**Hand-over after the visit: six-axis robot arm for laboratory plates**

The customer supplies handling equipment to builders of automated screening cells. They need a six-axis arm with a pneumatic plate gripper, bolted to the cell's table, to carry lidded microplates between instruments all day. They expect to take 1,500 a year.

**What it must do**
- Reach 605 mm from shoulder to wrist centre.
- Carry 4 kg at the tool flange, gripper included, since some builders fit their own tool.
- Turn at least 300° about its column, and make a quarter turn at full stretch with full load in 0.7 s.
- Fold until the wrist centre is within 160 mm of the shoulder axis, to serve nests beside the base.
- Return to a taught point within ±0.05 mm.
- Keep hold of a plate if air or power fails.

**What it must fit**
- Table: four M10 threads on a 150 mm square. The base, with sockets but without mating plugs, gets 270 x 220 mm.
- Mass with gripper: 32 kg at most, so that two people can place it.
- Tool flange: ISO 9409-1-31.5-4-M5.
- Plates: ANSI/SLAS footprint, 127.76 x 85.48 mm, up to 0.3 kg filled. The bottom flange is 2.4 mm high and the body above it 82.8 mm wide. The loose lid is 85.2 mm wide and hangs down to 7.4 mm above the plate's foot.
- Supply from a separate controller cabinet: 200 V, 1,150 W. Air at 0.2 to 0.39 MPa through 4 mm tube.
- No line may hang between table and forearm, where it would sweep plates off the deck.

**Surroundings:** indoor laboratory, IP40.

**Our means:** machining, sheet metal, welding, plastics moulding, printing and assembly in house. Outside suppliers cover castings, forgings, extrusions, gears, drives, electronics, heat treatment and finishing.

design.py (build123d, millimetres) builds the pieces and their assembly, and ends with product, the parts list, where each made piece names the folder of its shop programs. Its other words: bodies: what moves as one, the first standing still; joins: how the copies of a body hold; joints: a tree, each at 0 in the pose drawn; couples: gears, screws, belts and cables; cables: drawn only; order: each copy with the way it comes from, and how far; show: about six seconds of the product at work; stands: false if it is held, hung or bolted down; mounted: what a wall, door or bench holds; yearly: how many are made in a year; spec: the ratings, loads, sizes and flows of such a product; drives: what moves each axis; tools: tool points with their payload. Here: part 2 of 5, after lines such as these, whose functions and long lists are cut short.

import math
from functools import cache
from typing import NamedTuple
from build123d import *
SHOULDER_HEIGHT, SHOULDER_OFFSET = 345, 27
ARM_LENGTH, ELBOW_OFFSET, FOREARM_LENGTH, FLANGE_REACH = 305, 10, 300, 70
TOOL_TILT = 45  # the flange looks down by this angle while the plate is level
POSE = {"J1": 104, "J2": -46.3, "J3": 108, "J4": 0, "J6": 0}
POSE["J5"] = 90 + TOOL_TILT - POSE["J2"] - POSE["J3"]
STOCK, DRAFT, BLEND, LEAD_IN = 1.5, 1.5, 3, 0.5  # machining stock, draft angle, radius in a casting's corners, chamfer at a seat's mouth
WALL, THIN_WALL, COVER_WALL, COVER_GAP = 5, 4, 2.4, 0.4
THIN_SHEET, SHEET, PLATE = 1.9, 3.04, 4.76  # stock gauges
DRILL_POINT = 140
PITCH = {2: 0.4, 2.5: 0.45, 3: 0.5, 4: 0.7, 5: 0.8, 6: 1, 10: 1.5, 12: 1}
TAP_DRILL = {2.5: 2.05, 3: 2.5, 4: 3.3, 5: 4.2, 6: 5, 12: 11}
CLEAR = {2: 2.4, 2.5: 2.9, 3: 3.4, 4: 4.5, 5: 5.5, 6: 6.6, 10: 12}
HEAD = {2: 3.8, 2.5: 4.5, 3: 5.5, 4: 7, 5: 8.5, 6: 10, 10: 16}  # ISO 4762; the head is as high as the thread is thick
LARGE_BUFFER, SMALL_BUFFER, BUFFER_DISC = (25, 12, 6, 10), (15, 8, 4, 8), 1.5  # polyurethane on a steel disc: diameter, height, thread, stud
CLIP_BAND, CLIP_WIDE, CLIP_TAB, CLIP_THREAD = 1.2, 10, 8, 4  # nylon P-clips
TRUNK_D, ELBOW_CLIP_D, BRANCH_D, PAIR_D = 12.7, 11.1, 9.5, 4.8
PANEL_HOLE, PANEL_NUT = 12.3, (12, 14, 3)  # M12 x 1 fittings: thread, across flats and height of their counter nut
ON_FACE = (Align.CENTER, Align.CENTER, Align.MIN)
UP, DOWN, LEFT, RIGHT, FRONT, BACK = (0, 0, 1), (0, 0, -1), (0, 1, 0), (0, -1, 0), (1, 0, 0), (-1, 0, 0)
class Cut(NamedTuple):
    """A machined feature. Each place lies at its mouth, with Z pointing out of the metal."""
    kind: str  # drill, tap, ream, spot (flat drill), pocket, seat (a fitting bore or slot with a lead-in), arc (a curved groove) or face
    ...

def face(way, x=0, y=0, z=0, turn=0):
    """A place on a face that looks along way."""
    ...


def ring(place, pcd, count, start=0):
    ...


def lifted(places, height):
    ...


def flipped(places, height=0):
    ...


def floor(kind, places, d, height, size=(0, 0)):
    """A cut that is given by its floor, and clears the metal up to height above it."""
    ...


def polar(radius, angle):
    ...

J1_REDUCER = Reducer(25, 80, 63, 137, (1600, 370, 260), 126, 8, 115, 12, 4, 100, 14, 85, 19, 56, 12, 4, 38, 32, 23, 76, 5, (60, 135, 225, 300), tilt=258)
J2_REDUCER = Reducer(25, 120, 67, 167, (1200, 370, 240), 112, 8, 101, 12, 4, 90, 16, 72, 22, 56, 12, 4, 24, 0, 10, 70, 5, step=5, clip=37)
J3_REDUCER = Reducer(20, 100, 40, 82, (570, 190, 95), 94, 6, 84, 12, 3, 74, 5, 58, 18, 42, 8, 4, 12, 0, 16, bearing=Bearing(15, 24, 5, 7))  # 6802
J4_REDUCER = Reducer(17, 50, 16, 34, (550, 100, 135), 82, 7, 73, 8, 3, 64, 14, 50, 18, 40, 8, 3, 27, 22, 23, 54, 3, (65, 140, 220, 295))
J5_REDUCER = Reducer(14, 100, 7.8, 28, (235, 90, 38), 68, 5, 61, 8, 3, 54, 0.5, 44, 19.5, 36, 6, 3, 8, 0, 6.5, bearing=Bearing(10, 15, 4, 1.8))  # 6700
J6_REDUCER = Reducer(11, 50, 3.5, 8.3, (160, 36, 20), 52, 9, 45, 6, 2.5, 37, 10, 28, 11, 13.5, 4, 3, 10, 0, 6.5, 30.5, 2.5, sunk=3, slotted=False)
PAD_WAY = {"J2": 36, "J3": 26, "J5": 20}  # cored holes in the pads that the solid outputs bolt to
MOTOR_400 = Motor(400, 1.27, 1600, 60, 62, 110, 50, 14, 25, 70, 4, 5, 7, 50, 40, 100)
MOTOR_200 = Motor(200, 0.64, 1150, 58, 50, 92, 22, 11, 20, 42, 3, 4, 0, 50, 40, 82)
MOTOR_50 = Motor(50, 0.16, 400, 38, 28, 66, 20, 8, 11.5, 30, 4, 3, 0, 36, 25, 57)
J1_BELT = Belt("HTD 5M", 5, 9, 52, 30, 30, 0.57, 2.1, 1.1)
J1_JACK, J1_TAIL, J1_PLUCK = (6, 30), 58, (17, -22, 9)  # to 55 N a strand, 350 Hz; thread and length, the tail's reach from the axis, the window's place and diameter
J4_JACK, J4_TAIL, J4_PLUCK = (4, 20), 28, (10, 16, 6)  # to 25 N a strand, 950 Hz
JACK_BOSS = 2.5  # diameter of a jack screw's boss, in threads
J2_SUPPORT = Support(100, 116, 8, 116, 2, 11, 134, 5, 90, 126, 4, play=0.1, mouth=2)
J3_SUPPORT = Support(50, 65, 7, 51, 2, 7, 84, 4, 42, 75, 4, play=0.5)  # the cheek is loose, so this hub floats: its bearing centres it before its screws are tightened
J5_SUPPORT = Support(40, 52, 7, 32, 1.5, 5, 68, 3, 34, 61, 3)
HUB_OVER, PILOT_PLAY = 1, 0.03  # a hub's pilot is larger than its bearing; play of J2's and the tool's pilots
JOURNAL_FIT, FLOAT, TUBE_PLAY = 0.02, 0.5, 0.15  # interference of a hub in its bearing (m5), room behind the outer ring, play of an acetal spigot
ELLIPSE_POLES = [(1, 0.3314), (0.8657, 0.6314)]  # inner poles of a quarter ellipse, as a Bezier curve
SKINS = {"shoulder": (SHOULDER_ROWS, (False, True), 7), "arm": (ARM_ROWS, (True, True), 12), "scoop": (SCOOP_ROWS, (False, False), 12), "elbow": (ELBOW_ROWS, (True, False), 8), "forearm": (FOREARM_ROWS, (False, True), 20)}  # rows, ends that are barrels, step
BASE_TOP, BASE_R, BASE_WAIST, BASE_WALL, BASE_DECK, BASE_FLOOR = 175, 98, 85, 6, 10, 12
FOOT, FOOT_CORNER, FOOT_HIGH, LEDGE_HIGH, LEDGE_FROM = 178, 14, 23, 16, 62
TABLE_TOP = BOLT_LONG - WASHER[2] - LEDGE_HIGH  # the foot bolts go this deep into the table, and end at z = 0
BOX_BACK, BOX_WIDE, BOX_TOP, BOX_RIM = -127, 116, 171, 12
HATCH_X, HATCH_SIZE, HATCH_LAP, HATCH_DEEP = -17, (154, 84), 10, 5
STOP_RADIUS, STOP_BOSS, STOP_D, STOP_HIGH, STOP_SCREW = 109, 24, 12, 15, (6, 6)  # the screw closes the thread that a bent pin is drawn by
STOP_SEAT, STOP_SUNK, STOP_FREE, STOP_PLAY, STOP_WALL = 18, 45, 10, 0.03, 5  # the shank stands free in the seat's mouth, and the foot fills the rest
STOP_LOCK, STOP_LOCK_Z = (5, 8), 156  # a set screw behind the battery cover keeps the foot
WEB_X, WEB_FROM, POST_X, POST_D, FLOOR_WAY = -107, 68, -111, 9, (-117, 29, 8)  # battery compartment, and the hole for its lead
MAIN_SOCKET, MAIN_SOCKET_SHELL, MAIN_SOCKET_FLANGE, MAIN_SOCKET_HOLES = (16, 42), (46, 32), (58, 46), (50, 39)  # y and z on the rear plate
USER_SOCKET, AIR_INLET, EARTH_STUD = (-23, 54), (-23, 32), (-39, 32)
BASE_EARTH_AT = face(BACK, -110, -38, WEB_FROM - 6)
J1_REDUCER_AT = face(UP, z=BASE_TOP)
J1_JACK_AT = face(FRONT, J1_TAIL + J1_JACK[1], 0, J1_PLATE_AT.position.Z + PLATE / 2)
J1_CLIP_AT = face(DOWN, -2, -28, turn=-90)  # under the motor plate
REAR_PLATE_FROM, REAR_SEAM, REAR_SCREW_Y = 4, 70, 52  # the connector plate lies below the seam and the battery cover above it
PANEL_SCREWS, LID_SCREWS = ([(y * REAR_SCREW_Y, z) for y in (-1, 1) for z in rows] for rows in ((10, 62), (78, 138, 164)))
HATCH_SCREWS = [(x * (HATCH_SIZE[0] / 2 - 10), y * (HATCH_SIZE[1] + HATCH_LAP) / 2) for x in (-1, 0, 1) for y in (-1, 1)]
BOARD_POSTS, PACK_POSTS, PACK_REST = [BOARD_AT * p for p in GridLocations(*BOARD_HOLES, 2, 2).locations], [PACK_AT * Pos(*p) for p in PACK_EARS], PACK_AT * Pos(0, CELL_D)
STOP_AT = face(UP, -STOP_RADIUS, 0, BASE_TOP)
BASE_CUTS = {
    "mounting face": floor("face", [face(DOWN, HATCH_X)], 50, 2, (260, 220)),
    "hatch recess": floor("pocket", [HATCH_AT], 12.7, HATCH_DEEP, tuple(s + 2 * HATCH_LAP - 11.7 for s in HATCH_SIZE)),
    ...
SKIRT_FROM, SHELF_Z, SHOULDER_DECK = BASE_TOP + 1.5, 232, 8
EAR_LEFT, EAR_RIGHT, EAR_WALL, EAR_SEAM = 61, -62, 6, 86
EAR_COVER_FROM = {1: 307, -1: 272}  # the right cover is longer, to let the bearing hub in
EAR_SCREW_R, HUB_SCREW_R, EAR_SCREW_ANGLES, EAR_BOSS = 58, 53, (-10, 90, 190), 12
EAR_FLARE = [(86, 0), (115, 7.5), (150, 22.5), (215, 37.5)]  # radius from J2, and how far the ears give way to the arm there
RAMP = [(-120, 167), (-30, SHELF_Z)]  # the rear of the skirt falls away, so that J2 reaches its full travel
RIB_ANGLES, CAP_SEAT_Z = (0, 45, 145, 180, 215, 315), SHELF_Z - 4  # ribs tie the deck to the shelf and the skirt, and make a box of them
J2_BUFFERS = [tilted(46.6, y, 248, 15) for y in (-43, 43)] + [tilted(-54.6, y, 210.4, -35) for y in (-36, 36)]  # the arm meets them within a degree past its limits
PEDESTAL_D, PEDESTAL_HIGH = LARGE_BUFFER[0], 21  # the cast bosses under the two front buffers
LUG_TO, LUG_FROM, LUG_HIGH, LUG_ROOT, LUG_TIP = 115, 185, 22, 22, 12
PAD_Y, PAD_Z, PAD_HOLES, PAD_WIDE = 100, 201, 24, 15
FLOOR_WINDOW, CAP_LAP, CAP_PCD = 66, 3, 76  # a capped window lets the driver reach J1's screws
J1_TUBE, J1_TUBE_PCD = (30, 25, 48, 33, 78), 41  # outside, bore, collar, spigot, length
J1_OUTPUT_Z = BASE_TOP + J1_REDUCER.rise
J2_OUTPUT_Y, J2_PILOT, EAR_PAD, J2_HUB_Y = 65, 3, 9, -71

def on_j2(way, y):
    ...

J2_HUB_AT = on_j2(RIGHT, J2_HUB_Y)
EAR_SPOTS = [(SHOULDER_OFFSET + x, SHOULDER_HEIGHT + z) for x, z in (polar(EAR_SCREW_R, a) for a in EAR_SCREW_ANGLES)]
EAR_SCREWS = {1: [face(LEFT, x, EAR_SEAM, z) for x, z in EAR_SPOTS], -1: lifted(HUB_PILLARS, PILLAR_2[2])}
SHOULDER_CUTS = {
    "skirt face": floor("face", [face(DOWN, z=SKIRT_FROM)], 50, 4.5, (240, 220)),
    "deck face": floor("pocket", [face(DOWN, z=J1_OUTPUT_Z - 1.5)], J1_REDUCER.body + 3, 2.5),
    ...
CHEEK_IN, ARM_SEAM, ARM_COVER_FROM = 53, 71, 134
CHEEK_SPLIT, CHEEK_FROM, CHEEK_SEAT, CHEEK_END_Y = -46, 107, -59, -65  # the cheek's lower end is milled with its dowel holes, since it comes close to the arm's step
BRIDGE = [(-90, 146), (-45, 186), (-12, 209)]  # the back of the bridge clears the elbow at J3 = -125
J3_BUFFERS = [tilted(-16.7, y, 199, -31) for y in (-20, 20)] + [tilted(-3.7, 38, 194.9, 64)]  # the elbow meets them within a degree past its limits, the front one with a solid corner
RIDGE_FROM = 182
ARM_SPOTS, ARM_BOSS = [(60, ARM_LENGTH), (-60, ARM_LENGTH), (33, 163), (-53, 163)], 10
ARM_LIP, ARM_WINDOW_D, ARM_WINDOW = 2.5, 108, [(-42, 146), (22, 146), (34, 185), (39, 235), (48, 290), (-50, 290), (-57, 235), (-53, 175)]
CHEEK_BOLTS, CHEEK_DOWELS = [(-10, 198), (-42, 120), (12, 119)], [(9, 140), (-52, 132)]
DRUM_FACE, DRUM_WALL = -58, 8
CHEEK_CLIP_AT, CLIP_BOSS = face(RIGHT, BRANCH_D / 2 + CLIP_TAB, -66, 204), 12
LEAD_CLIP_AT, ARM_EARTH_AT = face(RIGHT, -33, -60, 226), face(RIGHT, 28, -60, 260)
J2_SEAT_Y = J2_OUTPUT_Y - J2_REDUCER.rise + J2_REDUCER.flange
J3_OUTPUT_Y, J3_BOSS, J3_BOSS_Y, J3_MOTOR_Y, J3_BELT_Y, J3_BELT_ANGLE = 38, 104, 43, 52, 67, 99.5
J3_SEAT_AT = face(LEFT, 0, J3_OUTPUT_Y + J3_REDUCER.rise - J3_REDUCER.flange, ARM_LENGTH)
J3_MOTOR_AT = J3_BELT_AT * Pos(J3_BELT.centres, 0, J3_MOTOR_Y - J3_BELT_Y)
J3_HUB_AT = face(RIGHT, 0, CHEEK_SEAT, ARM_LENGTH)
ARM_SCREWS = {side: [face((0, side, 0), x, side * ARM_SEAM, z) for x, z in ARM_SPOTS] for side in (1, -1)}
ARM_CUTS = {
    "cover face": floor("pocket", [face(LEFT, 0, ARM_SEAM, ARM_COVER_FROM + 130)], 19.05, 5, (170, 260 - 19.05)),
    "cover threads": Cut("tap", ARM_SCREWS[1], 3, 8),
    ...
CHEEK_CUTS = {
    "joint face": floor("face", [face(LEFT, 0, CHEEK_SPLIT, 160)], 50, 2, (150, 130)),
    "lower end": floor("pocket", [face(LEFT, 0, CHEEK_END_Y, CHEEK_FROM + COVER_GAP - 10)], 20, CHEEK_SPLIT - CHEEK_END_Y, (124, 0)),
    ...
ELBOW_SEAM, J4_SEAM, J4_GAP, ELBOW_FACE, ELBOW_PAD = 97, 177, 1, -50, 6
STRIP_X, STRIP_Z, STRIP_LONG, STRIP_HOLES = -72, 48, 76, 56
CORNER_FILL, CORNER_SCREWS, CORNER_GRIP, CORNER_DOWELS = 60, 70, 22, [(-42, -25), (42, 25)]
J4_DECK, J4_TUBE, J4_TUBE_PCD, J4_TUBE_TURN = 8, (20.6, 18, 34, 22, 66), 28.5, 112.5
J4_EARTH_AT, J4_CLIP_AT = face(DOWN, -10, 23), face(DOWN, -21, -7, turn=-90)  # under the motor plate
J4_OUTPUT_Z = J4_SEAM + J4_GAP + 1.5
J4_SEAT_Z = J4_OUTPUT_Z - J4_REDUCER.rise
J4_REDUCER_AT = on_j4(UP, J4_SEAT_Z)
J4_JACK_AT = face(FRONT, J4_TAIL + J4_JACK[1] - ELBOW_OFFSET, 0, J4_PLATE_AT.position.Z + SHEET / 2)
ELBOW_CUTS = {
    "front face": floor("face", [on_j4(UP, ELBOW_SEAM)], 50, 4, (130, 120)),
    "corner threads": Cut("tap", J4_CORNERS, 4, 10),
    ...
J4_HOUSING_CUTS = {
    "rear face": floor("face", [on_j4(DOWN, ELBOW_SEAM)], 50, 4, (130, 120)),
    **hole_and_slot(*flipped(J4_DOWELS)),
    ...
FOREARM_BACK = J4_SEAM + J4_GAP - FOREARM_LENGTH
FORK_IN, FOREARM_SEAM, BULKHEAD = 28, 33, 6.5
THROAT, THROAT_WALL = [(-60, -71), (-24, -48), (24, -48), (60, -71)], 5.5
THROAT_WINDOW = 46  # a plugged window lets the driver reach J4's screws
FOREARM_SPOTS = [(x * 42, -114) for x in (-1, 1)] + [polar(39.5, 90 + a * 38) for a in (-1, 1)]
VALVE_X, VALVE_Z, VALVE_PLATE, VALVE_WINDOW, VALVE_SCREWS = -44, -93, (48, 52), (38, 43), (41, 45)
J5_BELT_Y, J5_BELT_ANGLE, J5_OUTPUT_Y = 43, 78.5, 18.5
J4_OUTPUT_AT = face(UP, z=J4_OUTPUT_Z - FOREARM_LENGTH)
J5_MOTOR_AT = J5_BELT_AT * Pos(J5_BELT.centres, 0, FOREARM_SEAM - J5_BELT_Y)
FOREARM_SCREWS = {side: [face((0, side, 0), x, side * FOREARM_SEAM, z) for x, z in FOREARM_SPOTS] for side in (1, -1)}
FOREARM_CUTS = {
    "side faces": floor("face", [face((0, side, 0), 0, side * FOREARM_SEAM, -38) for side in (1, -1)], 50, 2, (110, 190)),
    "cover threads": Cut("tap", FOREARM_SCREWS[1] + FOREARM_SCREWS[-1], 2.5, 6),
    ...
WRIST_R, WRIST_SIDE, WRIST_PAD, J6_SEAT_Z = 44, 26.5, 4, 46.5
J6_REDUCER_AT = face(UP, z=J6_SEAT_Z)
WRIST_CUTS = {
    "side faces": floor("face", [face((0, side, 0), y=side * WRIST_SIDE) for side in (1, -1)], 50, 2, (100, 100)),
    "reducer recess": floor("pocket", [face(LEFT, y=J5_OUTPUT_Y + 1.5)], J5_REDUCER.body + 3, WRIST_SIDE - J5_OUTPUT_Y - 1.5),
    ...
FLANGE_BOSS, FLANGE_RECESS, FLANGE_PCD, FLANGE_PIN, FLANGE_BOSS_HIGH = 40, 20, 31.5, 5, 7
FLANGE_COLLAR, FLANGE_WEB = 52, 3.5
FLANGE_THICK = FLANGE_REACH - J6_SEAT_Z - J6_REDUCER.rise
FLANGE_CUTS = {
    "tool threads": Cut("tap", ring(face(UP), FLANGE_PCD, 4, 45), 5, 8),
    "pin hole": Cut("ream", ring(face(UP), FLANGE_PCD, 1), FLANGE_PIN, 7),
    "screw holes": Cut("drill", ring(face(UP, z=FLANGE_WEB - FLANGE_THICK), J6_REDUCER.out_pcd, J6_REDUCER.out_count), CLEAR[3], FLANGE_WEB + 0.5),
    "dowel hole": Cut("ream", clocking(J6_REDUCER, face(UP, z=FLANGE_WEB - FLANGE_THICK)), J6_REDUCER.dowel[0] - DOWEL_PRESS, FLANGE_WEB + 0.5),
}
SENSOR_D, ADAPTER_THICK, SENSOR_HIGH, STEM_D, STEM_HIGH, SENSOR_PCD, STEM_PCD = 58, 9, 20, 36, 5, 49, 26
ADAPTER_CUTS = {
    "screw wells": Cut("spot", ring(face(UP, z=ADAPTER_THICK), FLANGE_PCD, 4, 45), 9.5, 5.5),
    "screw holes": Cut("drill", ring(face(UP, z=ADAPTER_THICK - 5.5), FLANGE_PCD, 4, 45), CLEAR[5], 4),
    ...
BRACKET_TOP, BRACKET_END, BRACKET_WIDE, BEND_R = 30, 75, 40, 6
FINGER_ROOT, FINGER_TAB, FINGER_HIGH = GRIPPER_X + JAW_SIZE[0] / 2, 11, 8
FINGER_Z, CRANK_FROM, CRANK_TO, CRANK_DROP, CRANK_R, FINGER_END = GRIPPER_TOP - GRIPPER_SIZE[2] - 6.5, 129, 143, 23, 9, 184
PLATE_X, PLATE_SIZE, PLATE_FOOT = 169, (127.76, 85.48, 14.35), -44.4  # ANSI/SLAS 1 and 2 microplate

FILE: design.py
PLATE_FLANGE, PLATE_BODY, LID_SIZE, LID_TOP = 2.41, 82.8, (127.5, 85.2, 9), 16.4  # short flange of ANSI/SLAS 3, the width above it, and the loose lid
SHOE_SIZE, SHOE_WEB, SHOE_PLAY, SHOE_LEDGE = (40, 11.112, 14.287), 2.5, 0.4, 1  # the shoe is sawn from flat bar
PAD_SIZE, PAD_CORNER = (36, 3, 1.5), 1  # on the shoe's ledge, it grips between the plate's flange and its lid
TOE_IN = 0.35  # the shoes are set on a gauge, so that the pads lie flat when the grip has bent the fingers
FINGER_Y = PLATE_BODY / 2 + PAD_SIZE[2] + SHOE_LEDGE + SHOE_WEB
CLIP_X, COUPLING_D, COUPLING_L = 47, 12, 52
TUBE_D, ELBOW_D, ELBOW_HIGH, ELBOW_REACH = 4, 8, 8, 12  # push-in fittings for 4 mm tube, M5
SOCKET_D, SOCKET_HIGH, PLUG_D, PLUG_HIGH, PLUG_OUTLET, PLUG_REACH = 15, 5, 15, 15, 11, 17  # M12 socket, and a low angled plug that passes the upper arm

FINGER_LOW = FINGER_Z - CRANK_DROP + FINGER_HIGH / 2  # top of a finger's end, where the shoe sits
SHOE_AT = {side: Pos(PLATE_X, side * (FINGER_Y + PLATE / 2), FINGER_LOW) * Rot(0, 0, 90 - side * (90 + TOE_IN)) for side in (1, -1)}
SHOE_INNER, LEDGE_TOP = -PLATE / 2 - SHOE_WEB, SHOE_WEB - SHOE_SIZE[2] + PAD_SIZE[1]
SHOE_CUTS = {
    "lid relief": floor("pocket", [face(RIGHT, 0, SHOE_INNER, LEDGE_TOP + 6.35)], 12.7, SHOE_LEDGE, (SHOE_SIZE[0] + 2, 0)),
    "slot": floor("pocket", [face(DOWN)], PLATE + SHOE_PLAY, SHOE_SIZE[2] - SHOE_WEB, (SHOE_SIZE[0] + 2, 0)),
    "screw hole": Cut("drill", [face(DOWN)], CLEAR[2.5], SHOE_WEB + 0.5),
}
CLIP_AT = Pos(CLIP_X, 0, BRACKET_TOP)
SENSOR_PORT = face(BACK, -SENSOR_D / 2 + 1, 0, 9)

BASE = Pos(0, 0, TABLE_TOP) * Rot(0, 0, 90)
SHOULDER = BASE * Rot(0, 0, POSE["J1"])
ARM = SHOULDER * Pos(SHOULDER_OFFSET, 0, SHOULDER_HEIGHT) * Rot(0, POSE["J2"], 0)
ELBOW = ARM * Pos(0, 0, ARM_LENGTH) * Rot(0, POSE["J3"], 0)
FOREARM = ELBOW * Pos(-ELBOW_OFFSET, 0, FOREARM_LENGTH) * Rot(0, 0, POSE["J4"])
WRIST = FOREARM * Rot(0, POSE["J5"], 0)
FLANGE = WRIST * Pos(0, 0, FLANGE_REACH) * Rot(0, 0, POSE["J6"])
STEM = FLANGE * Pos(0, 0, ADAPTER_THICK + SENSOR_HIGH + STEM_HIGH)
GRIPPER = STEM * Rot(0, -90 - TOOL_TILT, 0)
FRAMES = {"base": BASE, "shoulder": SHOULDER, "arm": ARM, "elbow": ELBOW, "forearm": FOREARM, "wrist": WRIST, "flange": FLANGE, "gripper": GRIPPER}


# ================================================================ modelling helpers
def row_at(rows, z, barrels):
    """A row's values at z, on curves that pass through the rows without overshoot, and run level into a barrel."""
    steps = [b[0] - a[0] for a, b in zip(rows, rows[1:])]
    rates = [[(v - u) / h for u, v in zip(a[1:], b[1:])] for a, b, h in zip(rows, rows[1:], steps)]
    inner = [[2 * p * q / (p + q) if p * q > 0 else 0 for p, q in zip(a, b)] for a, b in zip(rates, rates[1:])]
    lean = math.tan(math.radians(rows[-1][5]))
    slopes = [[0] * 5 if barrels[0] else rates[0], *inner, [lean, lean, 0, 0, 0] if barrels[1] else rates[-1]]
    k = max(i for i, row in enumerate(rows[:-1]) if i == 0 or row[0] <= z)
    t, h = (z - rows[k][0]) / steps[k], steps[k]
    return [(1 + 2 * t) * (1 - t) ** 2 * a + t * (1 - t) ** 2 * h * p + t * t * (3 - 2 * t) * b + t * t * (t - 1) * h * q for a, b, p, q in zip(rows[k][1:], rows[k + 1][1:], slopes[k], slopes[k + 1])]


def section(z, back, front, half, full, tilt):
    """Four quarters between an ellipse and a rectangle. Full sections lean in from the parting at Y = 0 by the draft."""
    a, lean = (front - back) / 2, half * math.tan(math.radians(DRAFT)) * min(1, 4 * full)
    poles = [(u + full * (1 - u), v + full * (1 - v)) for u, v in ELLIPSE_POLES]
    poles = [(1, 0), *poles, *[(v, u) for u, v in poles[::-1]], (0, 1)]
    at = Pos((back + front) / 2, 0, z) * Rot(0, tilt, 0)
    return [Edge.make_bezier(*[(at * Pos(x * u * (a - lean * v), y * v * half)).position for u, v in poles[:: x * y]]) for x, y in ((1, 1), (-1, 1), (-1, -1), (1, -1))]


@cache
def skin(link, wall=0):
    """A link's outside, lofted through its rows and turned round its joint axes; with wall, the room inside."""
    rows, barrels, step = SKINS[link]
    count, sections = round((rows[-1][0] - rows[0][0]) / step), []
    for k in range(count + 1):
        z = rows[0][0] + (rows[-1][0] - rows[0][0]) * k / count
        row, below, above = (row_at(rows, z + dz, barrels) for dz in (0, -0.5, 0.5))
        thick = [wall if k in (0, count) else wall * math.hypot(1, b - a) for a, b in zip(below, above)]
        sections.append(section(z, row[0] + thick[0], row[1] - thick[1], row[2] - thick[2], *row[3:]))
    faces = list(Shell.make_loft([Wire(edges) for edges in sections]).faces())
    for edges, way, barrel in zip((sections[0], sections[-1]), (LEFT, RIGHT), barrels):
        faces += [Face.revolve(edge, 180, Axis(edges[0] @ 1, way)) for edge in (edges[3], edges[0])] if barrel else [Face(Wire(edges))]
    return Solid(Shell(faces))


def block(x0, x1, y0, y1, z0, z1):
    return Solid.make_box(abs(x1 - x0), abs(y1 - y0), abs(z1 - z0), Plane((min(x0, x1), min(y0, y1), min(z0, z1))))


def rod(place, d, start, end):
    """A cylinder on a place's Z axis."""
    return Solid.make_cylinder(d / 2, abs(end - start), Plane(place * Pos(0, 0, min(start, end))))


def pin(x, z, d, y0, y1):
    """A cylinder across a link."""
    return rod(face(LEFT, x, 0, z), d, y0, y1)


def across(outline, y0, y1):
    """An outline in X and Z, drawn across a link."""
    return Solid.extrude(Face(Wire.make_polygon([(x, y0, z) for x, z in outline])), (0, y1 - y0, 0))


def turned(outline):
    """An outline of radii and heights, turned about Z."""
    return Solid.revolve(Face(Wire.make_polygon([(r, 0, z) for r, z in outline])), 360, Axis.Z)


def corners(part, inside):
    """A shape's sharp edges: those in its inside corners, or the others."""
    sides = {}
    for side in part.faces():
        for edge in side.edges():
            sides.setdefault(edge, []).append(side)
    sharp = [e for e, (a, *b) in sides.items() if b and e.length > 2 and a.normal_at(e @ 0.5).get_angle(b[0].normal_at(e @ 0.5)) > 20]
    return [e for e in part.edges() if e in sharp and e.is_interior == inside]


def end_stock(z, way, half):
    """What lies beyond an end face that is cast with stock, and with draft from the parting."""
    edge, rise = z + way * STOCK, way * math.tan(math.radians(DRAFT))
    outline = [(-2 * half, edge - rise * half), (0, edge + rise * half), (2 * half, edge - rise * half), (2 * half, z + way * 400), (-2 * half, z + way * 400)]
    return Solid.extrude(Face(Wire.make_polygon([(-200, y, z) for y, z in outline])), (400, 0, 0))


@cache
def cutter(kind, d, depth, size):
    """The metal that one cut takes, with its mouth at the origin."""
    r, point = d / 2, 1 / math.tan(math.radians(DRILL_POINT / 2))
    if kind == "drill":
        return turned([(0, 0), (r, 0), (r, -depth), (0, -depth - r * point)])
    if kind in ("tap", "ream"):
        core, deep = (TAP_DRILL[d] / 2, depth + 3 * PITCH[d]) if kind == "tap" else (r - 0.1, depth + 1)
        return turned([(0, 0), (r, 0), (r, -depth), (core, -depth), (core, -deep), (0, -deep - core * point)])
    if kind == "seat" and not size[0]:
        return turned([(0, 0), (r + LEAD_IN, 0), (r, -LEAD_IN), (r, -depth), (0, -depth)])
    with BuildPart() as room:
        with BuildSketch():
            if kind == "arc":
                SlotArc(Edge.make_circle(size[0], start_angle=-size[1], end_angle=size[1]), d)
            elif size[1]:
                RectangleRounded(size[0] + d, size[1] + d, r)
            elif size[0]:
                SlotCenterToCenter(size[0], d)
            else:
                Circle(r)
        extrude(amount=-depth)
        if kind == "seat":
            with BuildSketch():
                SlotCenterToCenter(size[0], d + 2 * LEAD_IN)
            extrude(amount=-LEAD_IN, taper=45)
    return room.part.solid()


def machine(cuts):
    """Takes the listed cuts out of the piece that is being built, one feature after the other."""
    for cut in cuts.values():
        add([cutter(cut.kind, cut.d, cut.depth, cut.size).moved(place) for place in cut.places], mode=Mode.SUBTRACT)


def buffer_bosses(places, buffer):
    """The metal behind sunk buffers, inside a wall."""
    d, high, thread, stud = buffer
    return [turned([(0, high), (d / 2 + 6, high), (d / 2 + 6, -2), (thread + 1, -stud - thread - 2), (0, -stud - thread - 2)]).moved(place) for place in places]


def buffer_wells(places, buffer):
    """Room for the buffers to stand in, and to swell."""
    d, high, *_ = buffer
    return [turned([(0, 0), (d / 2 + 1.5, 0), (d / 2 + 3, high + 2), (0, high + 2)]).moved(place) for place in places]


# ================================================================ base
@cache
def base_outside():
    lean = math.tan(math.radians(DRAFT))
    with BuildPart() as outside:
        add(turned([(0, -5), (BASE_WAIST, -5), (BASE_WAIST, FOOT_HIGH + 7), (BASE_R, BOX_TOP - 3), (BASE_R, BASE_TOP + 5), (0, BASE_TOP + 5)]))
        with BuildSketch(Plane.XY.offset(-5)):  # foot
            half = FOOT / 2
            Polygon(*[(x * (half + (0 if y else half * lean)), y * half) for x, y in ((1, -1), (1, 0), (1, 1), (-1, 1), (-1, 0), (-1, -1))], align=None)
            fillet([v for v in vertices() if abs(v.Y) > 1], FOOT_CORNER)
        foot = extrude(amount=FOOT_HIGH + 10, mode=Mode.PRIVATE)
        add(foot - end_stock(FOOT_HIGH - STOCK, 1, half))
        with BuildSketch(Plane.XZ):  # connector box
            with Locations((BOX_BACK - STOCK - BOX_WIDE / 2 * lean, -10)):
                Rectangle(80, BOX_TOP + 10.5, align=Align.MIN)
        extrude(amount=BOX_WIDE / 2, both=True, taper=DRAFT)
        with BuildSketch(Plane.XY.offset(BOX_TOP - 17)):  # boss of the stop
            with Locations((-STOP_RADIUS + 8, 0)):
                SlotCenterToCenter(16, STOP_BOSS, rotation=0)
        extrude(amount=27)
        add([end_stock(-1, -1, half), end_stock(BASE_TOP, 1, BASE_R)], mode=Mode.SUBTRACT)
        fillet(corners(outside.part, True), BLEND)
    return outside.part


@cache
def base_core():
    inner, ceiling, boss = BOX_WIDE / 2 - BASE_WALL, BASE_TOP - BASE_DECK, STOP_SEAT / 2 + STOP_WALL
    feed = ceiling - J1_JACK_AT.position.Z
    with BuildPart() as core:
        add(turned([(0, BASE_FLOOR), (BASE_WAIST - BASE_WALL, BASE_FLOOR), (BASE_WAIST - BASE_WALL, FOOT_HIGH + 7), (BASE_R - BASE_WALL - 0.5, ceiling), (0, ceiling)]))
        add(block(BOX_BACK + 9, -50, -inner, inner, BASE_FLOOR, ceiling))
        fillet(core.edges().group_by(Axis.Z)[0] + core.edges().group_by(Axis.Z)[-1], BLEND)
        add(block(BOX_BACK - 20, BOX_BACK + 14, BOX_RIM - BOX_WIDE / 2, BOX_WIDE / 2 - BOX_RIM, BASE_FLOOR + 5, BOX_TOP - BOX_RIM))  # rear opening
        with BuildSketch(Plane.XY.offset(-20)):  # hatch
            with Locations((HATCH_X, 0)):
                RectangleRounded(*HATCH_SIZE, 8)
        extrude(amount=BASE_FLOOR + 25)
        add(block(-140, 120, -120, 120, -20, -STOCK))  # the core forms the underside flat, for the first set-up to stand on
        add(rod(J1_REDUCER_AT, J1_REDUCER.body - 2 * STOCK, -BASE_DECK - 5, 20))
        add([block(WEB_X, WEB_X + WALL, -60, 60, WEB_FROM, BASE_TOP), block(BOX_BACK - STOCK, WEB_X, -60, 60, WEB_FROM, WEB_FROM + THIN_WALL)], mode=Mode.SUBTRACT)  # back and floor of the battery compartment
        add(rod(face(UP, *FLOOR_WAY[:2], WEB_FROM), FLOOR_WAY[2], -1, THIN_WALL + 1))
        add([rod(BASE_EARTH_AT, POST_D, -12, STOCK), block(-2, WALL, -POST_D / 2 + 1, POST_D / 2 - 1, 0, 8).moved(Pos(BASE_EARTH_AT.position) * Pos(3, 0, 0))], mode=Mode.SUBTRACT)
        add([rod(post, POST_D, post.position.X - WEB_X - 1, STOCK) for post in [*BOARD_POSTS, *PACK_POSTS, PACK_REST]], mode=Mode.SUBTRACT)
        add([block(BOX_BACK - STOCK, -BASE_WAIST, -boss, boss, STOP_LOCK_Z - 6, BASE_TOP), rod(STOP_AT, 2 * boss, -STOP_SUNK - STOP_WALL - 1, 0)], mode=Mode.SUBTRACT)  # boss of the stop
        with BuildSketch(J1_JACK_AT * Pos(0, 0, -J1_JACK[1] / 2)):  # the jack screw's boss runs up the wall to the deck, which feeds it as it freezes
            SlotCenterPoint((0, feed / 2), (0, 0), JACK_BOSS * J1_JACK[0])
        extrude(amount=J1_JACK[1], mode=Mode.SUBTRACT)
        fillet([e for e in corners(core.part, False) if e.center().X > J1_TAIL and e.center().Z > BASE_TOP / 2], BLEND)
    return core.part


def make_base():
    with BuildPart() as base:
        add(base_outside())
        add(base_core(), mode=Mode.SUBTRACT)
        machine(BASE_CUTS)
    return base.part


# ================================================================ shoulder
def between_ears(wall=0):
    """The room that the upper arm sweeps; with wall, grown by the walls that line it."""
    flare = [(max(r - wall / 3, 0), give + wall) for r, give in [(0, 0), *EAR_FLARE]]
    swept = turned([(r, EAR_LEFT + give) for r, give in flare] + [(r, EAR_RIGHT - give) for r, give in flare[::-1]]).moved(on_j2(LEFT, 0))
    sink = wall * WALL / EAR_WALL
    (x0, z0), (x1, z1) = RAMP
    return swept & across([(x0, z0 - 1.3 * sink), (x1 + 0.4 * sink, z1 - sink), (130, z1 - sink), (130, 440), (x0, 440)], -120, 120)


def beyond_seam(side, seam, start):
    """Where a cover lies: outside its seam, from its lower edge up."""
    return block(-140, 140, side * seam, side * 130, start, start + 260)


def stop_lug():
    """It widens toward the skirt, and runs on into it. Its top and underside are crowned, to leave the sand."""
    with BuildPart(mode=Mode.PRIVATE) as lug:
        for x in (BASE_R - WALL, LUG_TO):
            wide = LUG_TIP + (LUG_ROOT - LUG_TIP) * (LUG_TO - x) / (LUG_TO - BASE_R)
            with BuildSketch(face(FRONT, x, 0, LUG_FROM + LUG_HIGH / 2)):
                Ellipse(1.3 * wide, LUG_HIGH / 2)
                Rectangle(wide, 2 * LUG_HIGH, mode=Mode.INTERSECT)
                fillet(vertices(), 1.5)
        loft()
        fillet(lug.edges().group_by(Axis.X)[-1], 1)
    return lug.part


@cache
def shoulder_outside():
    with BuildPart() as outside:
        add(skin("shoulder"))
        add(stop_lug())
        for side in (1, -1):  # accessory pads
            with BuildSketch(face((0, side, 0), 0, side * 93.5, PAD_Z)):
                SlotCenterToCenter(PAD_HOLES, PAD_WIDE + 2)
            extrude(amount=PAD_Y + STOCK - 93.5, taper=8)
        with BuildSketch(face(LEFT, 27, 90, SKIRT_FROM + 11)):  # zero mark of J1
            RectangleRounded(7, 20, 2.5)
        extrude(amount=6, taper=10)
        add(end_stock(SKIRT_FROM, -1, BASE_R), mode=Mode.SUBTRACT)
        fillet(corners(outside.part, True), BLEND)
    return outside.part


@cache
def shoulder_core():
    deck = J1_OUTPUT_Z + SHOULDER_DECK
    with BuildPart() as core:
        add(skin("shoulder", WALL))
        add(between_ears(EAR_WALL), mode=Mode.SUBTRACT)
        add([rod(face(UP), 220, J1_OUTPUT_Z + 1, deck - 1), rod(face(UP), J1_REDUCER.body, J1_OUTPUT_Z - 1.5 - STOCK, J1_OUTPUT_Z + 2), rod(face(UP), FLOOR_WINDOW - 2, deck - 2, deck + STOCK)], mode=Mode.SUBTRACT)  # deck
        add([block(FLOOR_WINDOW / 2 + 2, 110, -WALL / 2, WALL / 2, deck - 2, SHELF_Z).moved(Rot(0, 0, a)) for a in RIB_ANGLES], mode=Mode.SUBTRACT)
        add(rod(face(UP), CAP_PCD + 20, CAP_SEAT_Z - WALL, SHELF_Z), mode=Mode.SUBTRACT)
        add([pin(x, z, EAR_BOSS, EAR_LEFT, EAR_SEAM + 5) for x, z in EAR_SPOTS], mode=Mode.SUBTRACT)
        add([rod(on_j2(LEFT, 0), J2_REDUCER.out + 10, EAR_LEFT, J2_OUTPUT_Y + EAR_PAD + STOCK), rod(on_j2(LEFT, 0), J2_REDUCER.body + 14, EAR_LEFT, J2_OUTPUT_Y + 4), rod(J2_HUB_AT, J2_SUPPORT.flange + 30, -9, STOCK)], mode=Mode.SUBTRACT)
        add([block(-20, 20, side * 89, side * 100, deck - 2, PAD_Z + 7) for side in (1, -1)], mode=Mode.SUBTRACT)
        add(block(BASE_WAIST, BASE_R, -LUG_ROOT / 2 - BLEND, LUG_ROOT / 2 + BLEND, LUG_FROM - 2, LUG_FROM + LUG_HIGH + 2), mode=Mode.SUBTRACT)  # a pad ties the lug to deck and rib
        add(block(-14, 16, -89, -75.5, SHELF_Z - 12, SHELF_Z + 12))  # way of the harness into the right ear
        add(buffer_bosses(J2_BUFFERS[2:], LARGE_BUFFER), mode=Mode.SUBTRACT)
        add(between_ears())
        add(buffer_wells(J2_BUFFERS[2:], LARGE_BUFFER))
        add([rod(place, PEDESTAL_D, -PEDESTAL_HIGH, 0) for place in J2_BUFFERS[:2]], mode=Mode.SUBTRACT)
        add([beyond_seam(side, EAR_SEAM + STOCK, EAR_COVER_FROM[side] + STOCK) for side in (1, -1)])
        add(rod(J2_HUB_AT, J2_SUPPORT.od + HUB_OVER - 2 * STOCK, -12, 5))
        add([rod(on_j2(LEFT, 0), PAD_WAY["J2"], 50, 80), rod(on_j2(LEFT, 0), J2_REDUCER.out - 2 * STOCK, 50, J2_OUTPUT_Y - STOCK)])
        add(rod(face(UP), FLOOR_WINDOW - 2 * STOCK, SHELF_Z - 12, SHELF_Z + 5))
        add(rod(face(UP), J1_TUBE[3] - 2 * STOCK, J1_OUTPUT_Z - 8, deck + 5))
        add(rod(face(UP), 150, SKIRT_FROM - 22, SKIRT_FROM))
    return core.part

def make_shoulder():
    with BuildPart() as shoulder:
        add(shoulder_outside())
        add(shoulder_core(), mode=Mode.SUBTRACT)
        machine(SHOULDER_CUTS)
    return shoulder.part


# ================================================================ upper arm and its loose cheek
def fork_gap(root, top, half, blend):
    """The gap of a fork from its root up, blended into both cheeks."""
    gap = across([*root, (root[-1][0], top), (root[0][0], top)], -half, half)
    return gap.fillet(blend, [e for e in gap.edges() if (e @ 0.5).Z < max(z for _, z in root) + 1 and abs((e @ 0.5).Y) > 1])


def between_cheeks(wall=0):
    """The room that the elbow sweeps; with wall, grown by the walls that line it."""
    *back, (x1, z1) = BRIDGE
    return fork_gap([*((x, z - 1.25 * wall) for x, z in back), (x1 + 0.3 * wall, z1 - wall), (90, z1 - wall)], 390, CHEEK_IN + wall, BLEND + wall)


@cache
def arm_room():
    motor = J3_MOTOR_AT.position
    with BuildPart() as room:
        add(skin("arm", WALL))
        for side in (1, -1):  # a lip carries each cover
            add(block(-80, 80, side * (ARM_SEAM - ARM_LIP), side * 100, 120, 390), mode=Mode.SUBTRACT)
            add([across(ARM_WINDOW, side * (ARM_SEAM - ARM_LIP - 1), side * (ARM_SEAM + 3)), pin(0, ARM_LENGTH, ARM_WINDOW_D, side * (ARM_SEAM - ARM_LIP - 1), side * (ARM_SEAM + 3))])
        add(between_cheeks(WALL), mode=Mode.SUBTRACT)
        add([pin(0, 0, 124, J2_SEAT_Y - STOCK, 58), pin(0, 0, 128, -58, DRUM_FACE + 12)], mode=Mode.SUBTRACT)  # rims of the drum
        add(block(-80, 80, J3_MOTOR_Y - STOCK, J3_MOTOR_Y + 6 + STOCK, 120, 215), mode=Mode.SUBTRACT)  # wall of the J3 motor
        add(block(-80, 80, CHEEK_SPLIT - 6, CHEEK_SPLIT + 8, CHEEK_FROM + 4, 215), mode=Mode.SUBTRACT)  # flanges of the cheek's joint
        add([pin(x, z, 15, -76 if z < ARM_COVER_FROM else CHEEK_SEAT - 1, CHEEK_SPLIT + 14) for x, z in CHEEK_BOLTS], mode=Mode.SUBTRACT)
        add([pin(x, z, 10, CHEEK_SPLIT - 11, CHEEK_SPLIT + 10) for x, z in CHEEK_DOWELS], mode=Mode.SUBTRACT)
        add([pin(x, z, ARM_BOSS, side * 56, side * (ARM_SEAM + 4)) for x, z in ARM_SPOTS for side in (1, -1)], mode=Mode.SUBTRACT)
        add([rod(J3_HUB_AT, J3_SUPPORT.flange, -3, STOCK), *(rod(place, CLIP_BOSS, place.position.Y + CHEEK_IN + 3, STOCK) for place in (CHEEK_CLIP_AT, LEAD_CLIP_AT, ARM_EARTH_AT))], mode=Mode.SUBTRACT)
        add(block(-80, 80, CHEEK_SPLIT, J3_MOTOR_Y, RIDGE_FROM, 215), mode=Mode.SUBTRACT)  # the bridge's ridge is solid under the buffers
        add(pin(motor.X, motor.Z, MOTOR_200.body + 6, CHEEK_SPLIT - 8, J3_MOTOR_Y - STOCK))  # way of the motor
        add(skin("scoop", -WALL + 0.5), mode=Mode.SUBTRACT)
        add(block(-30, 2, CHEEK_SPLIT - 7, CHEEK_SPLIT + 15, CHEEK_FROM - 2 * STOCK, 145))  # way of the harness
    return room.part


@cache
def arm_core():
    with BuildPart() as core:
        add(between_cheeks())
        add(pin(0, ARM_LENGTH, J3_BOSS, J3_BOSS_Y, CHEEK_IN + 2), mode=Mode.SUBTRACT)  # boss of the J3 reducer
        add(skin("scoop"))
        add(arm_room())
        add(buffer_wells(J3_BUFFERS, SMALL_BUFFER))
        add(beyond_seam(1, ARM_SEAM + STOCK, ARM_COVER_FROM + STOCK))
        add(beyond_seam(-1, STOCK - CHEEK_SPLIT, CHEEK_FROM + STOCK) + block(-140, 140, -130, -40, 260, 400))
        add(rod(J3_SEAT_AT, J3_REDUCER.od - 1, STOCK, 12))
        add(rod(J3_SEAT_AT, J3_REDUCER.body - 2 * STOCK, -12, 5))
        add(rod(J3_MOTOR_AT, MOTOR_200.pilot - 2 * STOCK, -5, 12))
        add(pin(0, 0, J2_REDUCER.body - 2 * STOCK, 40, 80))
        add(pin(0, 0, J2_REDUCER.od + 1 - 2 * STOCK, -80, -40))
    return core.part


def make_upper_arm():
    with BuildPart() as arm:
        add(skin("arm"))
        add(arm_core(), mode=Mode.SUBTRACT)
        machine(ARM_CUTS)
    return arm.part


@cache
def cheek_outside():
    with BuildPart() as outside:
        add(skin("arm"))
        add(block(-140, 140, -130, CHEEK_SPLIT + STOCK, CHEEK_FROM - 2 * STOCK, 400), mode=Mode.INTERSECT)
        add(end_stock(CHEEK_FROM + COVER_GAP, -1, 15).moved(Pos(0, CHEEK_SPLIT + STOCK, 0)), mode=Mode.SUBTRACT)
    return outside.part


@cache
def cheek_core():
    with BuildPart() as core:
        add(between_cheeks())
        add(skin("scoop"))
        add(arm_room())
        add(beyond_seam(-1, ARM_SEAM + STOCK, ARM_COVER_FROM + STOCK))
        add(rod(J3_HUB_AT, J3_SUPPORT.od + HUB_OVER - 2 * STOCK, -12, 5))
    return core.part


def make_arm_cheek():
    with BuildPart() as cheek:
        add(cheek_outside())
        add(cheek_core(), mode=Mode.SUBTRACT)
        machine(CHEEK_CUTS)
    return cheek.part


# ================================================================ elbow and J4 housing
def corner_fills(z0, z1):
    """The four solid corners that carry the screws between elbow and J4 housing."""
    return [block(CORNER_FILL / math.sqrt(2), 90, -40, 40, z0, z1).moved(Pos(-ELBOW_OFFSET, 0, 0) * Rot(0, 0, a)) for a in (45, 135, 225, 315)]


@cache
def elbow_outside():
    with BuildPart() as outside:
        add(skin("elbow"))
        add(turned([(0, -STRIP_LONG / 2), (7, -STRIP_LONG / 2), (8.2, 0), (7, STRIP_LONG / 2), (0, STRIP_LONG / 2)]).moved(face(LEFT, STRIP_X + 5.5, 0, STRIP_Z)))
        add(end_stock(ELBOW_SEAM, 1, 51), mode=Mode.SUBTRACT)
    return outside.part


@cache
def elbow_core():
    with BuildPart() as core:
        add(skin("elbow", THIN_WALL))
        add(block(-90, 90, -60, 60, ELBOW_SEAM + 22, 200), mode=Mode.SUBTRACT)
        add(corner_fills(ELBOW_SEAM - 15, 200), mode=Mode.SUBTRACT)
        add([pin(0, 0, J3_BOSS + 13, J3_OUTPUT_Y - 3, 52), pin(0, 0, 66, J3_OUTPUT_Y - ELBOW_PAD - STOCK, 40), pin(0, 0, J3_SUPPORT.od + 12, -52, ELBOW_FACE + 11)], mode=Mode.SUBTRACT)
        add(block(-80, STRIP_X + 9, -34, 34, STRIP_Z - 5, STRIP_Z + 5), mode=Mode.SUBTRACT)
        add(pin(0, 0, J3_BOSS + 4 - 2 * STOCK, J3_OUTPUT_Y + 1.5 + STOCK, 70))
        add(pin(0, 0, PAD_WAY["J3"], 20, 50))
        add(pin(0, 0, J3_SUPPORT.od - 4 - 2 * STOCK, -70, -30))
    return core.part


def make_elbow_housing():
    with BuildPart() as elbow:
        add(elbow_outside())
        add(elbow_core(), mode=Mode.SUBTRACT)
        machine(ELBOW_CUTS)
    return elbow.part


@cache
def j4_housing_outside():
    with BuildPart() as outside:
        add(skin("elbow"))
        add([end_stock(ELBOW_SEAM, -1, 51), end_stock(J4_SEAM, 1, 51)], mode=Mode.SUBTRACT)
    return outside.part


@cache
def j4_housing_core():
    with BuildPart() as core:
        add(skin("elbow", THIN_WALL))
        add(block(-90, 90, -60, 60, ELBOW_SEAM - 22, J4_SEAT_Z - J4_DECK), mode=Mode.INTERSECT)
        add(corner_fills(0, 200), mode=Mode.SUBTRACT)
        fillet(core.edges().group_by(Axis.Z)[-1], BLEND)
        add(rod(J4_JACK_AT, JACK_BOSS * J4_JACK[0], -J4_JACK[1] / 2, 3), mode=Mode.SUBTRACT)
        add(rod(J4_REDUCER_AT, J4_REDUCER.body - 2 * STOCK, -J4_DECK - 5, 5))
        add(rod(J4_REDUCER_AT, J4_REDUCER.od + 4 - 2 * STOCK, STOCK, 40))
    return core.part


def make_j4_housing():
    with BuildPart() as housing:
        add(j4_housing_outside())
        add(j4_housing_core(), mode=Mode.SUBTRACT)
        machine(J4_HOUSING_CUTS)
    return housing.part


# ================================================================ forearm
@cache
def forearm_outside():
    with BuildPart() as outside:
        add(skin("forearm"))
        add(block(-60, 60, -FOREARM_SEAM - STOCK, FOREARM_SEAM + STOCK, -140, 60), mode=Mode.INTERSECT)
        add(end_stock(FOREARM_BACK, -1, FOREARM_SEAM + STOCK), mode=Mode.SUBTRACT)
    return outside.part


@cache
def forearm_core():
    motor, back = J5_MOTOR_AT.position, J4_OUTPUT_Z - FOREARM_LENGTH + BULKHEAD
    with BuildPart() as core:
        add(skin("forearm", THIN_WALL))
        add(across([(-60, back), *[(x * 0.93, z - THROAT_WALL) for x, z in THROAT], (60, back)], -FORK_IN, FORK_IN), mode=Mode.INTERSECT)
        fillet(corners(core.part, False), BLEND)
        add(rod(face(UP), THROAT_WINDOW - 0.5, back - 1, back + STOCK), mode=Mode.SUBTRACT)
        add(block(-60, VALVE_X + 7, -40, 40, -130, -60), mode=Mode.SUBTRACT)  # ledge of the valve plate
        add([pin(x, z, 10, side * 23, side * 40) for x, z in FOREARM_SPOTS[:2] for side in (1, -1)], mode=Mode.SUBTRACT)
        add(fork_gap(THROAT, 60, FORK_IN, BLEND))
        add(rod(face(UP), THROAT_WINDOW - 2 * STOCK, THROAT[1][1] - 9, THROAT[1][1] + 5))
        add(rod(J4_OUTPUT_AT, J4_TUBE[3] - 2 * STOCK, -20, 12))
        add(pin(0, 0, J5_SUPPORT.od + HUB_OVER - 2 * STOCK, -50, 50))
        add(pin(motor.X, motor.Z, MOTOR_50.body + 5, -50, 50))
        add(pin(-14, motor.Z + 4, 32, -50, -20))  # way of the wrist's cables
    return core.part


def make_forearm():
    with BuildPart() as forearm:
        add(forearm_outside())
        add(forearm_core(), mode=Mode.SUBTRACT)
        machine(FOREARM_CUTS)
    return forearm.part


# ================================================================ wrist
@cache
def wrist_outside():
    side = WRIST_SIDE + STOCK
    edge = WRIST_R - side * math.tan(math.radians(DRAFT))
    with BuildPart() as outside:
        add(turned([(0, -side), (edge, -side), (WRIST_R, 0), (edge, side), (0, side)]).moved(face(LEFT)))
        Cylinder(J6_REDUCER.od / 2, J6_SEAT_Z + 5, align=ON_FACE)
        fillet(corners(outside.part, True), BLEND - 1)
        add(end_stock(J6_SEAT_Z, 1, J6_REDUCER.od / 2), mode=Mode.SUBTRACT)
    return outside.part


@cache
def wrist_core():
    with BuildPart() as core:
        add(pin(0, 0, 2 * (WRIST_R - WALL), J5_SUPPORT.width + 3 - WRIST_SIDE, J5_OUTPUT_Y - WRIST_PAD))
        fillet(core.edges().filter_by(GeomType.CIRCLE), 4)
        add(pin(0, 0, 43, J5_OUTPUT_Y - WRIST_PAD - STOCK, 20), mode=Mode.SUBTRACT)
        add(pin(0, 0, J5_SUPPORT.od - 3 - 2 * STOCK, -45, 0))
        add(pin(0, 0, PAD_WAY["J5"], 0, 45))
        add(pin(0, 0, J5_REDUCER.body, J5_OUTPUT_Y + 1.5 + STOCK, 45))
        add(rod(J6_REDUCER_AT, J6_REDUCER.body - 2 * STOCK, -19, 20))
    return core.part


def make_wrist_housing():
    with BuildPart() as wrist:
        add(wrist_outside())
        add(wrist_core(), mode=Mode.SUBTRACT)
        machine(WRIST_CUTS)
    return wrist.part


# ================================================================ covers
class Cover(NamedTuple):
    """A moulded piece of a link's skin, outside a seam."""
    link: str
    side: int
    seam: float
    start: float
    closed: bool  # a wall closes its lower end
    screws: list
    thread: float


COVER_FLOOR = 3  # under a screw's head
COVERS = {}
for side, name in ((1, "Left"), (-1, "Right")):
    COVERS[f"{name} shoulder cover"] = Cover("shoulder", side, EAR_SEAM, EAR_COVER_FROM[side] + COVER_GAP, False, EAR_SCREWS[side], 3)
    COVERS[f"{name} arm cover"] = Cover("arm", side, ARM_SEAM, ARM_COVER_FROM + COVER_GAP, True, ARM_SCREWS[side], 3)
    COVERS[f"{name} forearm cover"] = Cover("forearm", side, FOREARM_SEAM, FOREARM_BACK, True, FOREARM_SCREWS[side], 2.5)


def cover_zone(cover, inset=0, below=0):
    """All that lies outside the seam, with draft on the cover's lower end."""
    start, rise = cover.start + inset, math.tan(math.radians(DRAFT))
    outline = [(cover.seam - below, start - below * rise), (cover.seam + 40, start + 40 * rise), (cover.seam + 40, start + 260), (cover.seam - below, start + 260)]
    return Solid.extrude(Face(Wire.make_polygon([(-140, cover.side * y, z) for y, z in outline])), (280, 0, 0))


def cover_bosses(cover):
    """Tapered screw bosses, which end inside the wall. Those near the lower end run into it."""
    r, rise = HEAD[cover.thread] / 2 + 1.9, 35 * math.tan(math.radians(1))
    bosses = [turned([(0, 0), (r, 0), (r + rise, 35), (0, 35)]).moved(place) for place in cover.screws]
    for x, y, z in (place.position for place in cover.screws if place.position.Z < cover.start + 3 * r):
        web = [(x + u * (r - 0.5 + v * rise), y + v * cover.side * 35, z) for u, v in ((-1, 0), (1, 0), (1, 1), (-1, 1))]
        bosses.append(Solid.extrude(Face(Wire.make_polygon(web)), (0, 0, cover.start + COVER_WALL / 2 - z)))
    return [boss & skin(cover.link, COVER_WALL / 2) for boss in bosses]


def cover_wells(cover):
    """Counterbores and holes of the screws."""
    hole, well, rise = CLEAR[cover.thread] / 2, HEAD[cover.thread] / 2 + 0.35, 35 * math.tan(math.radians(1))
    return [turned([(0, 0), (hole, 0), (hole + 0.05, COVER_FLOOR), (well, COVER_FLOOR), (well + rise, COVER_FLOOR + 35), (0, COVER_FLOOR + 35)]).moved(place) for place in cover.screws]


def cover_room(cover, below=1):
    return skin(cover.link, COVER_WALL) & cover_zone(cover, COVER_WALL if cover.closed else -1, below)


def make_cover(cover):
    with BuildPart() as shell:
        add(skin(cover.link))
        add(cover_zone(cover), mode=Mode.INTERSECT)
        add(cover_room(cover), mode=Mode.SUBTRACT)
        add(cover_bosses(cover))
        add(cover_wells(cover), mode=Mode.SUBTRACT)
    return shell.part


def make_left_shoulder_cover():
    return make_cover(COVERS["Left shoulder cover"])


def make_right_shoulder_cover():
    return make_cover(COVERS["Right shoulder cover"])


def make_left_arm_cover():
    return make_cover(COVERS["Left arm cover"])


def make_right_arm_cover():
    return make_cover(COVERS["Right arm cover"])


def make_left_forearm_cover():
    return make_cover(COVERS["Left forearm cover"])


def make_right_forearm_cover():
    return make_cover(COVERS["Right forearm cover"])


# ================================================================ turned pieces
def eased(outline, size=LEAD_IN):
    """An outline of radii and heights that runs anticlockwise, with a chamfer on each outside edge."""
    points = []
    for a, b, c in zip(outline[-1:] + outline, outline, outline[1:] + outline[:1]):
        back, on = (Vector(a) - Vector(b)).normalized(), (Vector(c) - Vector(b)).normalized()
        points += [(b[0] + size * way.X, b[1] + size * way.Y) for way in (back, on)] if b[0] and on.cross(back).Z > 0.99 else [b]
    return points


def hub_outline(s):
    pilot, shoulder = (s.od + HUB_OVER - s.play) / 2, s.bore / 2 + round((s.od - s.bore) / 6, 1)
    journal, seat, end = (s.bore + JOURNAL_FIT) / 2, -s.pilot - s.step, -s.pilot - s.step - s.width
    outside = [(journal, end), (journal, seat), (shoulder, seat), (shoulder, -s.pilot), (pilot, -s.pilot), (pilot, 0), (s.flange / 2, 0), (s.flange / 2, s.thick)]
    return eased([(s.way / 2, end + s.mouth), (s.way / 2 + s.mouth, end), *outside, (s.way / 2 + s.mouth, s.thick), (s.way / 2, s.thick - s.mouth)])


def tube_outline(tube, wall):
    """A cable guide that is centred in a wall by its spigot; its collar is screwed down on z = 0."""
    outside, bore, collar, spigot, length = tube
    spigot, end = spigot - TUBE_PLAY, COLLAR - length
    return eased([(bore / 2, end), (outside / 2, end), (outside / 2, 0.5 - wall), (spigot / 2, 0.5 - wall), (spigot / 2, 0), (collar / 2, 0), (collar / 2, COLLAR), (bore / 2 + 1.5, COLLAR), (bore / 2, COLLAR - 1.5)], 0.4)


COLLAR, ADAPTER_SPIGOT, STOP_FOOT = 2, 3, STOP_SEAT - STOP_PLAY
OUTLINES = {
    "J2 hub": hub_outline(J2_SUPPORT),
    "J3 hub": hub_outline(J3_SUPPORT),
    "J5 hub": hub_outline(J5_SUPPORT),
    "J1 guide tube": tube_outline(J1_TUBE, SHOULDER_DECK),
    "J4 guide tube": tube_outline(J4_TUBE, BULKHEAD),
    "Stop pin": eased([(0, -STOP_SUNK), (STOP_FOOT / 2, -STOP_SUNK), (STOP_FOOT / 2, -STOP_FREE - (STOP_SEAT - STOP_D) / 2), (STOP_D / 2, -STOP_FREE), (STOP_D / 2, STOP_HIGH), (0, STOP_HIGH)]),
    "Tool flange": eased([(0, -FLANGE_THICK), ((J6_REDUCER.out + PILOT_PLAY) / 2, -FLANGE_THICK), ((J6_REDUCER.out + PILOT_PLAY) / 2, -FLANGE_THICK - 1.5), (FLANGE_COLLAR / 2, -FLANGE_THICK - 1.5), (FLANGE_COLLAR / 2, -FLANGE_BOSS_HIGH), (FLANGE_BOSS / 2, -FLANGE_BOSS_HIGH), (FLANGE_BOSS / 2, 0), (FLANGE_RECESS / 2, 0), (FLANGE_RECESS / 2, FLANGE_WEB - FLANGE_THICK), (0, FLANGE_WEB - FLANGE_THICK)], 0.4),
    "Sensor adapter": eased([(0, -ADAPTER_SPIGOT), ((FLANGE_RECESS - PILOT_PLAY) / 2, -ADAPTER_SPIGOT), ((FLANGE_RECESS - PILOT_PLAY) / 2, 0), (SENSOR_D / 2, 0), (SENSOR_D / 2, ADAPTER_THICK), (0, ADAPTER_THICK)]),
}


def hub_screws(support, start):
    return ring(face(UP, z=support.thick), support.pcd, 4, start)


J2_ENTRY = 190  # the harness passes the J2 hub at this angle from the top
HUB_CLIP_AT, HUB_EARTH_AT = face(UP, z=J2_SUPPORT.thick, turn=180 - J2_ENTRY) * Pos(TRUNK_D / 2 + CLIP_TAB, -53), face(UP, *polar(53, 230), J2_SUPPORT.thick)
J2_HUB_CUTS = {
    "screw holes": Cut("drill", hub_screws(J2_SUPPORT, 45), CLEAR[4], J2_SUPPORT.thick + 0.5),
    "cover threads": Cut("tap", [face(UP, *polar(HUB_SCREW_R, a), J2_SUPPORT.thick) for a in EAR_SCREW_ANGLES], 3, 8),
    "clip and earth threads": Cut("tap", [HUB_CLIP_AT, HUB_EARTH_AT], CLIP_THREAD, 7.5),
}
STOP_PIN_CUTS = {"puller thread": Cut("tap", [face(UP, z=STOP_HIGH)], STOP_SCREW[0], STOP_SCREW[1] + 1.5)}
J3_HUB_CUTS = {"screw holes": Cut("drill", hub_screws(J3_SUPPORT, 45), CLEAR[4], J3_SUPPORT.thick + 0.5)}
J5_HUB_CUTS = {"screw holes": Cut("drill", hub_screws(J5_SUPPORT, 45), CLEAR[3], J5_SUPPORT.thick + 0.5)}
J1_TUBE_CUTS = {"screw holes": Cut("drill", ring(face(UP, z=COLLAR), J1_TUBE_PCD, 2), CLEAR[3], COLLAR + 0.5)}
J4_TUBE_CUTS = {"screw holes": Cut("drill", ring(face(UP, z=COLLAR), J4_TUBE_PCD, 2, J4_TUBE_TURN), CLEAR[2.5], COLLAR + 0.5)}


def make_turned(name, cuts=None):
    with BuildPart() as piece:
        with BuildSketch(Plane.XZ):
            Polygon(*OUTLINES[name], align=None)
        revolve(axis=Axis.Z)
        machine(cuts or {})
    return piece.part


def make_j2_hub():
    return make_turned("J2 hub", J2_HUB_CUTS)


def make_j3_hub():
    return make_turned("J3 hub", J3_HUB_CUTS)


def make_j5_hub():
    return make_turned("J5 hub", J5_HUB_CUTS)


def make_j1_guide_tube():
    return make_turned("J1 guide tube", J1_TUBE_CUTS)


def make_j4_guide_tube():
    return make_turned("J4 guide tube", J4_TUBE_CUTS)


def make_stop_pin():
    return make_turned("Stop pin", STOP_PIN_CUTS)


def make_tool_flange():
    return make_turned("Tool flange", FLANGE_CUTS)


def make_sensor_adapter():
    return make_turned("Sensor adapter", ADAPTER_CUTS)


# ================================================================ plates
def on_rear_plate(y, z, height=THIN_SHEET):
    return Pos(y, -z, height)


CONNECTOR_PLATE_SCREWS, BATTERY_COVER_SCREWS = ([on_rear_plate(y, z) for y, z in spots] for spots in (PANEL_SCREWS, LID_SCREWS))
CAP_SCREWS = ring(face(UP, z=THIN_SHEET), CAP_PCD, 2, 90)
MAIN_SOCKET_SCREWS = [on_rear_plate(*MAIN_SOCKET) * p for p in GridLocations(*MAIN_SOCKET_HOLES, 2, 2).locations]
J1_PLATE_SLOTS = [polar(J1_REDUCER.back_pcd / 2, a) for a in J1_REDUCER.back_angles]
J4_PLATE_SLOTS = [polar(J4_REDUCER.back_pcd / 2, a) for a in J4_REDUCER.back_angles]
J1_PLATE_CUTS = {
    "motor threads": Cut("tap", ring(face(UP, J1_BELT.centres, 0, PLATE), MOTOR_400.pcd, 4, 45), MOTOR_400.thread, PLATE + 2),
    "clip thread": Cut("tap", flipped([J1_CLIP_AT], -PLATE), CLIP_THREAD, PLATE + 2),
}
J4_PLATE_CUTS = {"clip and earth threads": Cut("tap", flipped([J4_CLIP_AT, J4_EARTH_AT], -SHEET), CLIP_THREAD, SHEET + 2)}
VALVE_PLATE_SCREWS = lifted(GridLocations(*VALVE_SCREWS, 2, 2).locations, SHEET)


def holes(places, d):
    """Round holes in the sketch that is being drawn."""
    add([Face(Wire.make_circle(d / 2)).moved(Pos(p.position.X, p.position.Y)) for p in places], mode=Mode.SUBTRACT)


def make_connector_plate():
    with BuildPart() as plate:
        with BuildSketch():
            with Locations((0, -REAR_PLATE_FROM)):
                RectangleRounded(BOX_WIDE, REAR_SEAM - COVER_GAP - REAR_PLATE_FROM, 2, align=(Align.CENTER, Align.MAX))
            holes(CONNECTOR_PLATE_SCREWS + MAIN_SOCKET_SCREWS, CLEAR[3])
            with Locations(on_rear_plate(*MAIN_SOCKET, 0)):
                RectangleRounded(*(side + 0.5 for side in MAIN_SOCKET_SHELL), 4, mode=Mode.SUBTRACT)
            holes([on_rear_plate(*USER_SOCKET), on_rear_plate(*AIR_INLET)], PANEL_HOLE)
            holes([on_rear_plate(*EARTH_STUD)], CLEAR[4])
        extrude(amount=THIN_SHEET)
    return plate.part


def make_battery_cover():
    """It comes off alone, so that the cells are changed while the main cable keeps the encoders powered."""
    with BuildPart() as plate:
        with BuildSketch():
            with Locations((0, -REAR_SEAM)):
                RectangleRounded(BOX_WIDE, BOX_TOP - REAR_SEAM, 2, align=(Align.CENTER, Align.MAX))
            holes(BATTERY_COVER_SCREWS, CLEAR[3])
        extrude(amount=THIN_SHEET)
    return plate.part


def make_shoulder_cap():
    with BuildPart() as plate:
        with BuildSketch():
            Circle(FLOOR_WINDOW / 2 + CAP_LAP)
            SlotCenterToCenter(CAP_PCD, 10, rotation=90)
            holes(CAP_SCREWS, CLEAR[3])
        extrude(amount=THIN_SHEET)
    return plate.part


def make_hatch():
    with BuildPart() as plate:
        with BuildSketch():
            RectangleRounded(*(side + 2 * HATCH_LAP for side in HATCH_SIZE), 6)
            holes([Pos(*p) for p in HATCH_SCREWS], CLEAR[3])
        extrude(amount=THIN_SHEET)
    return plate.part
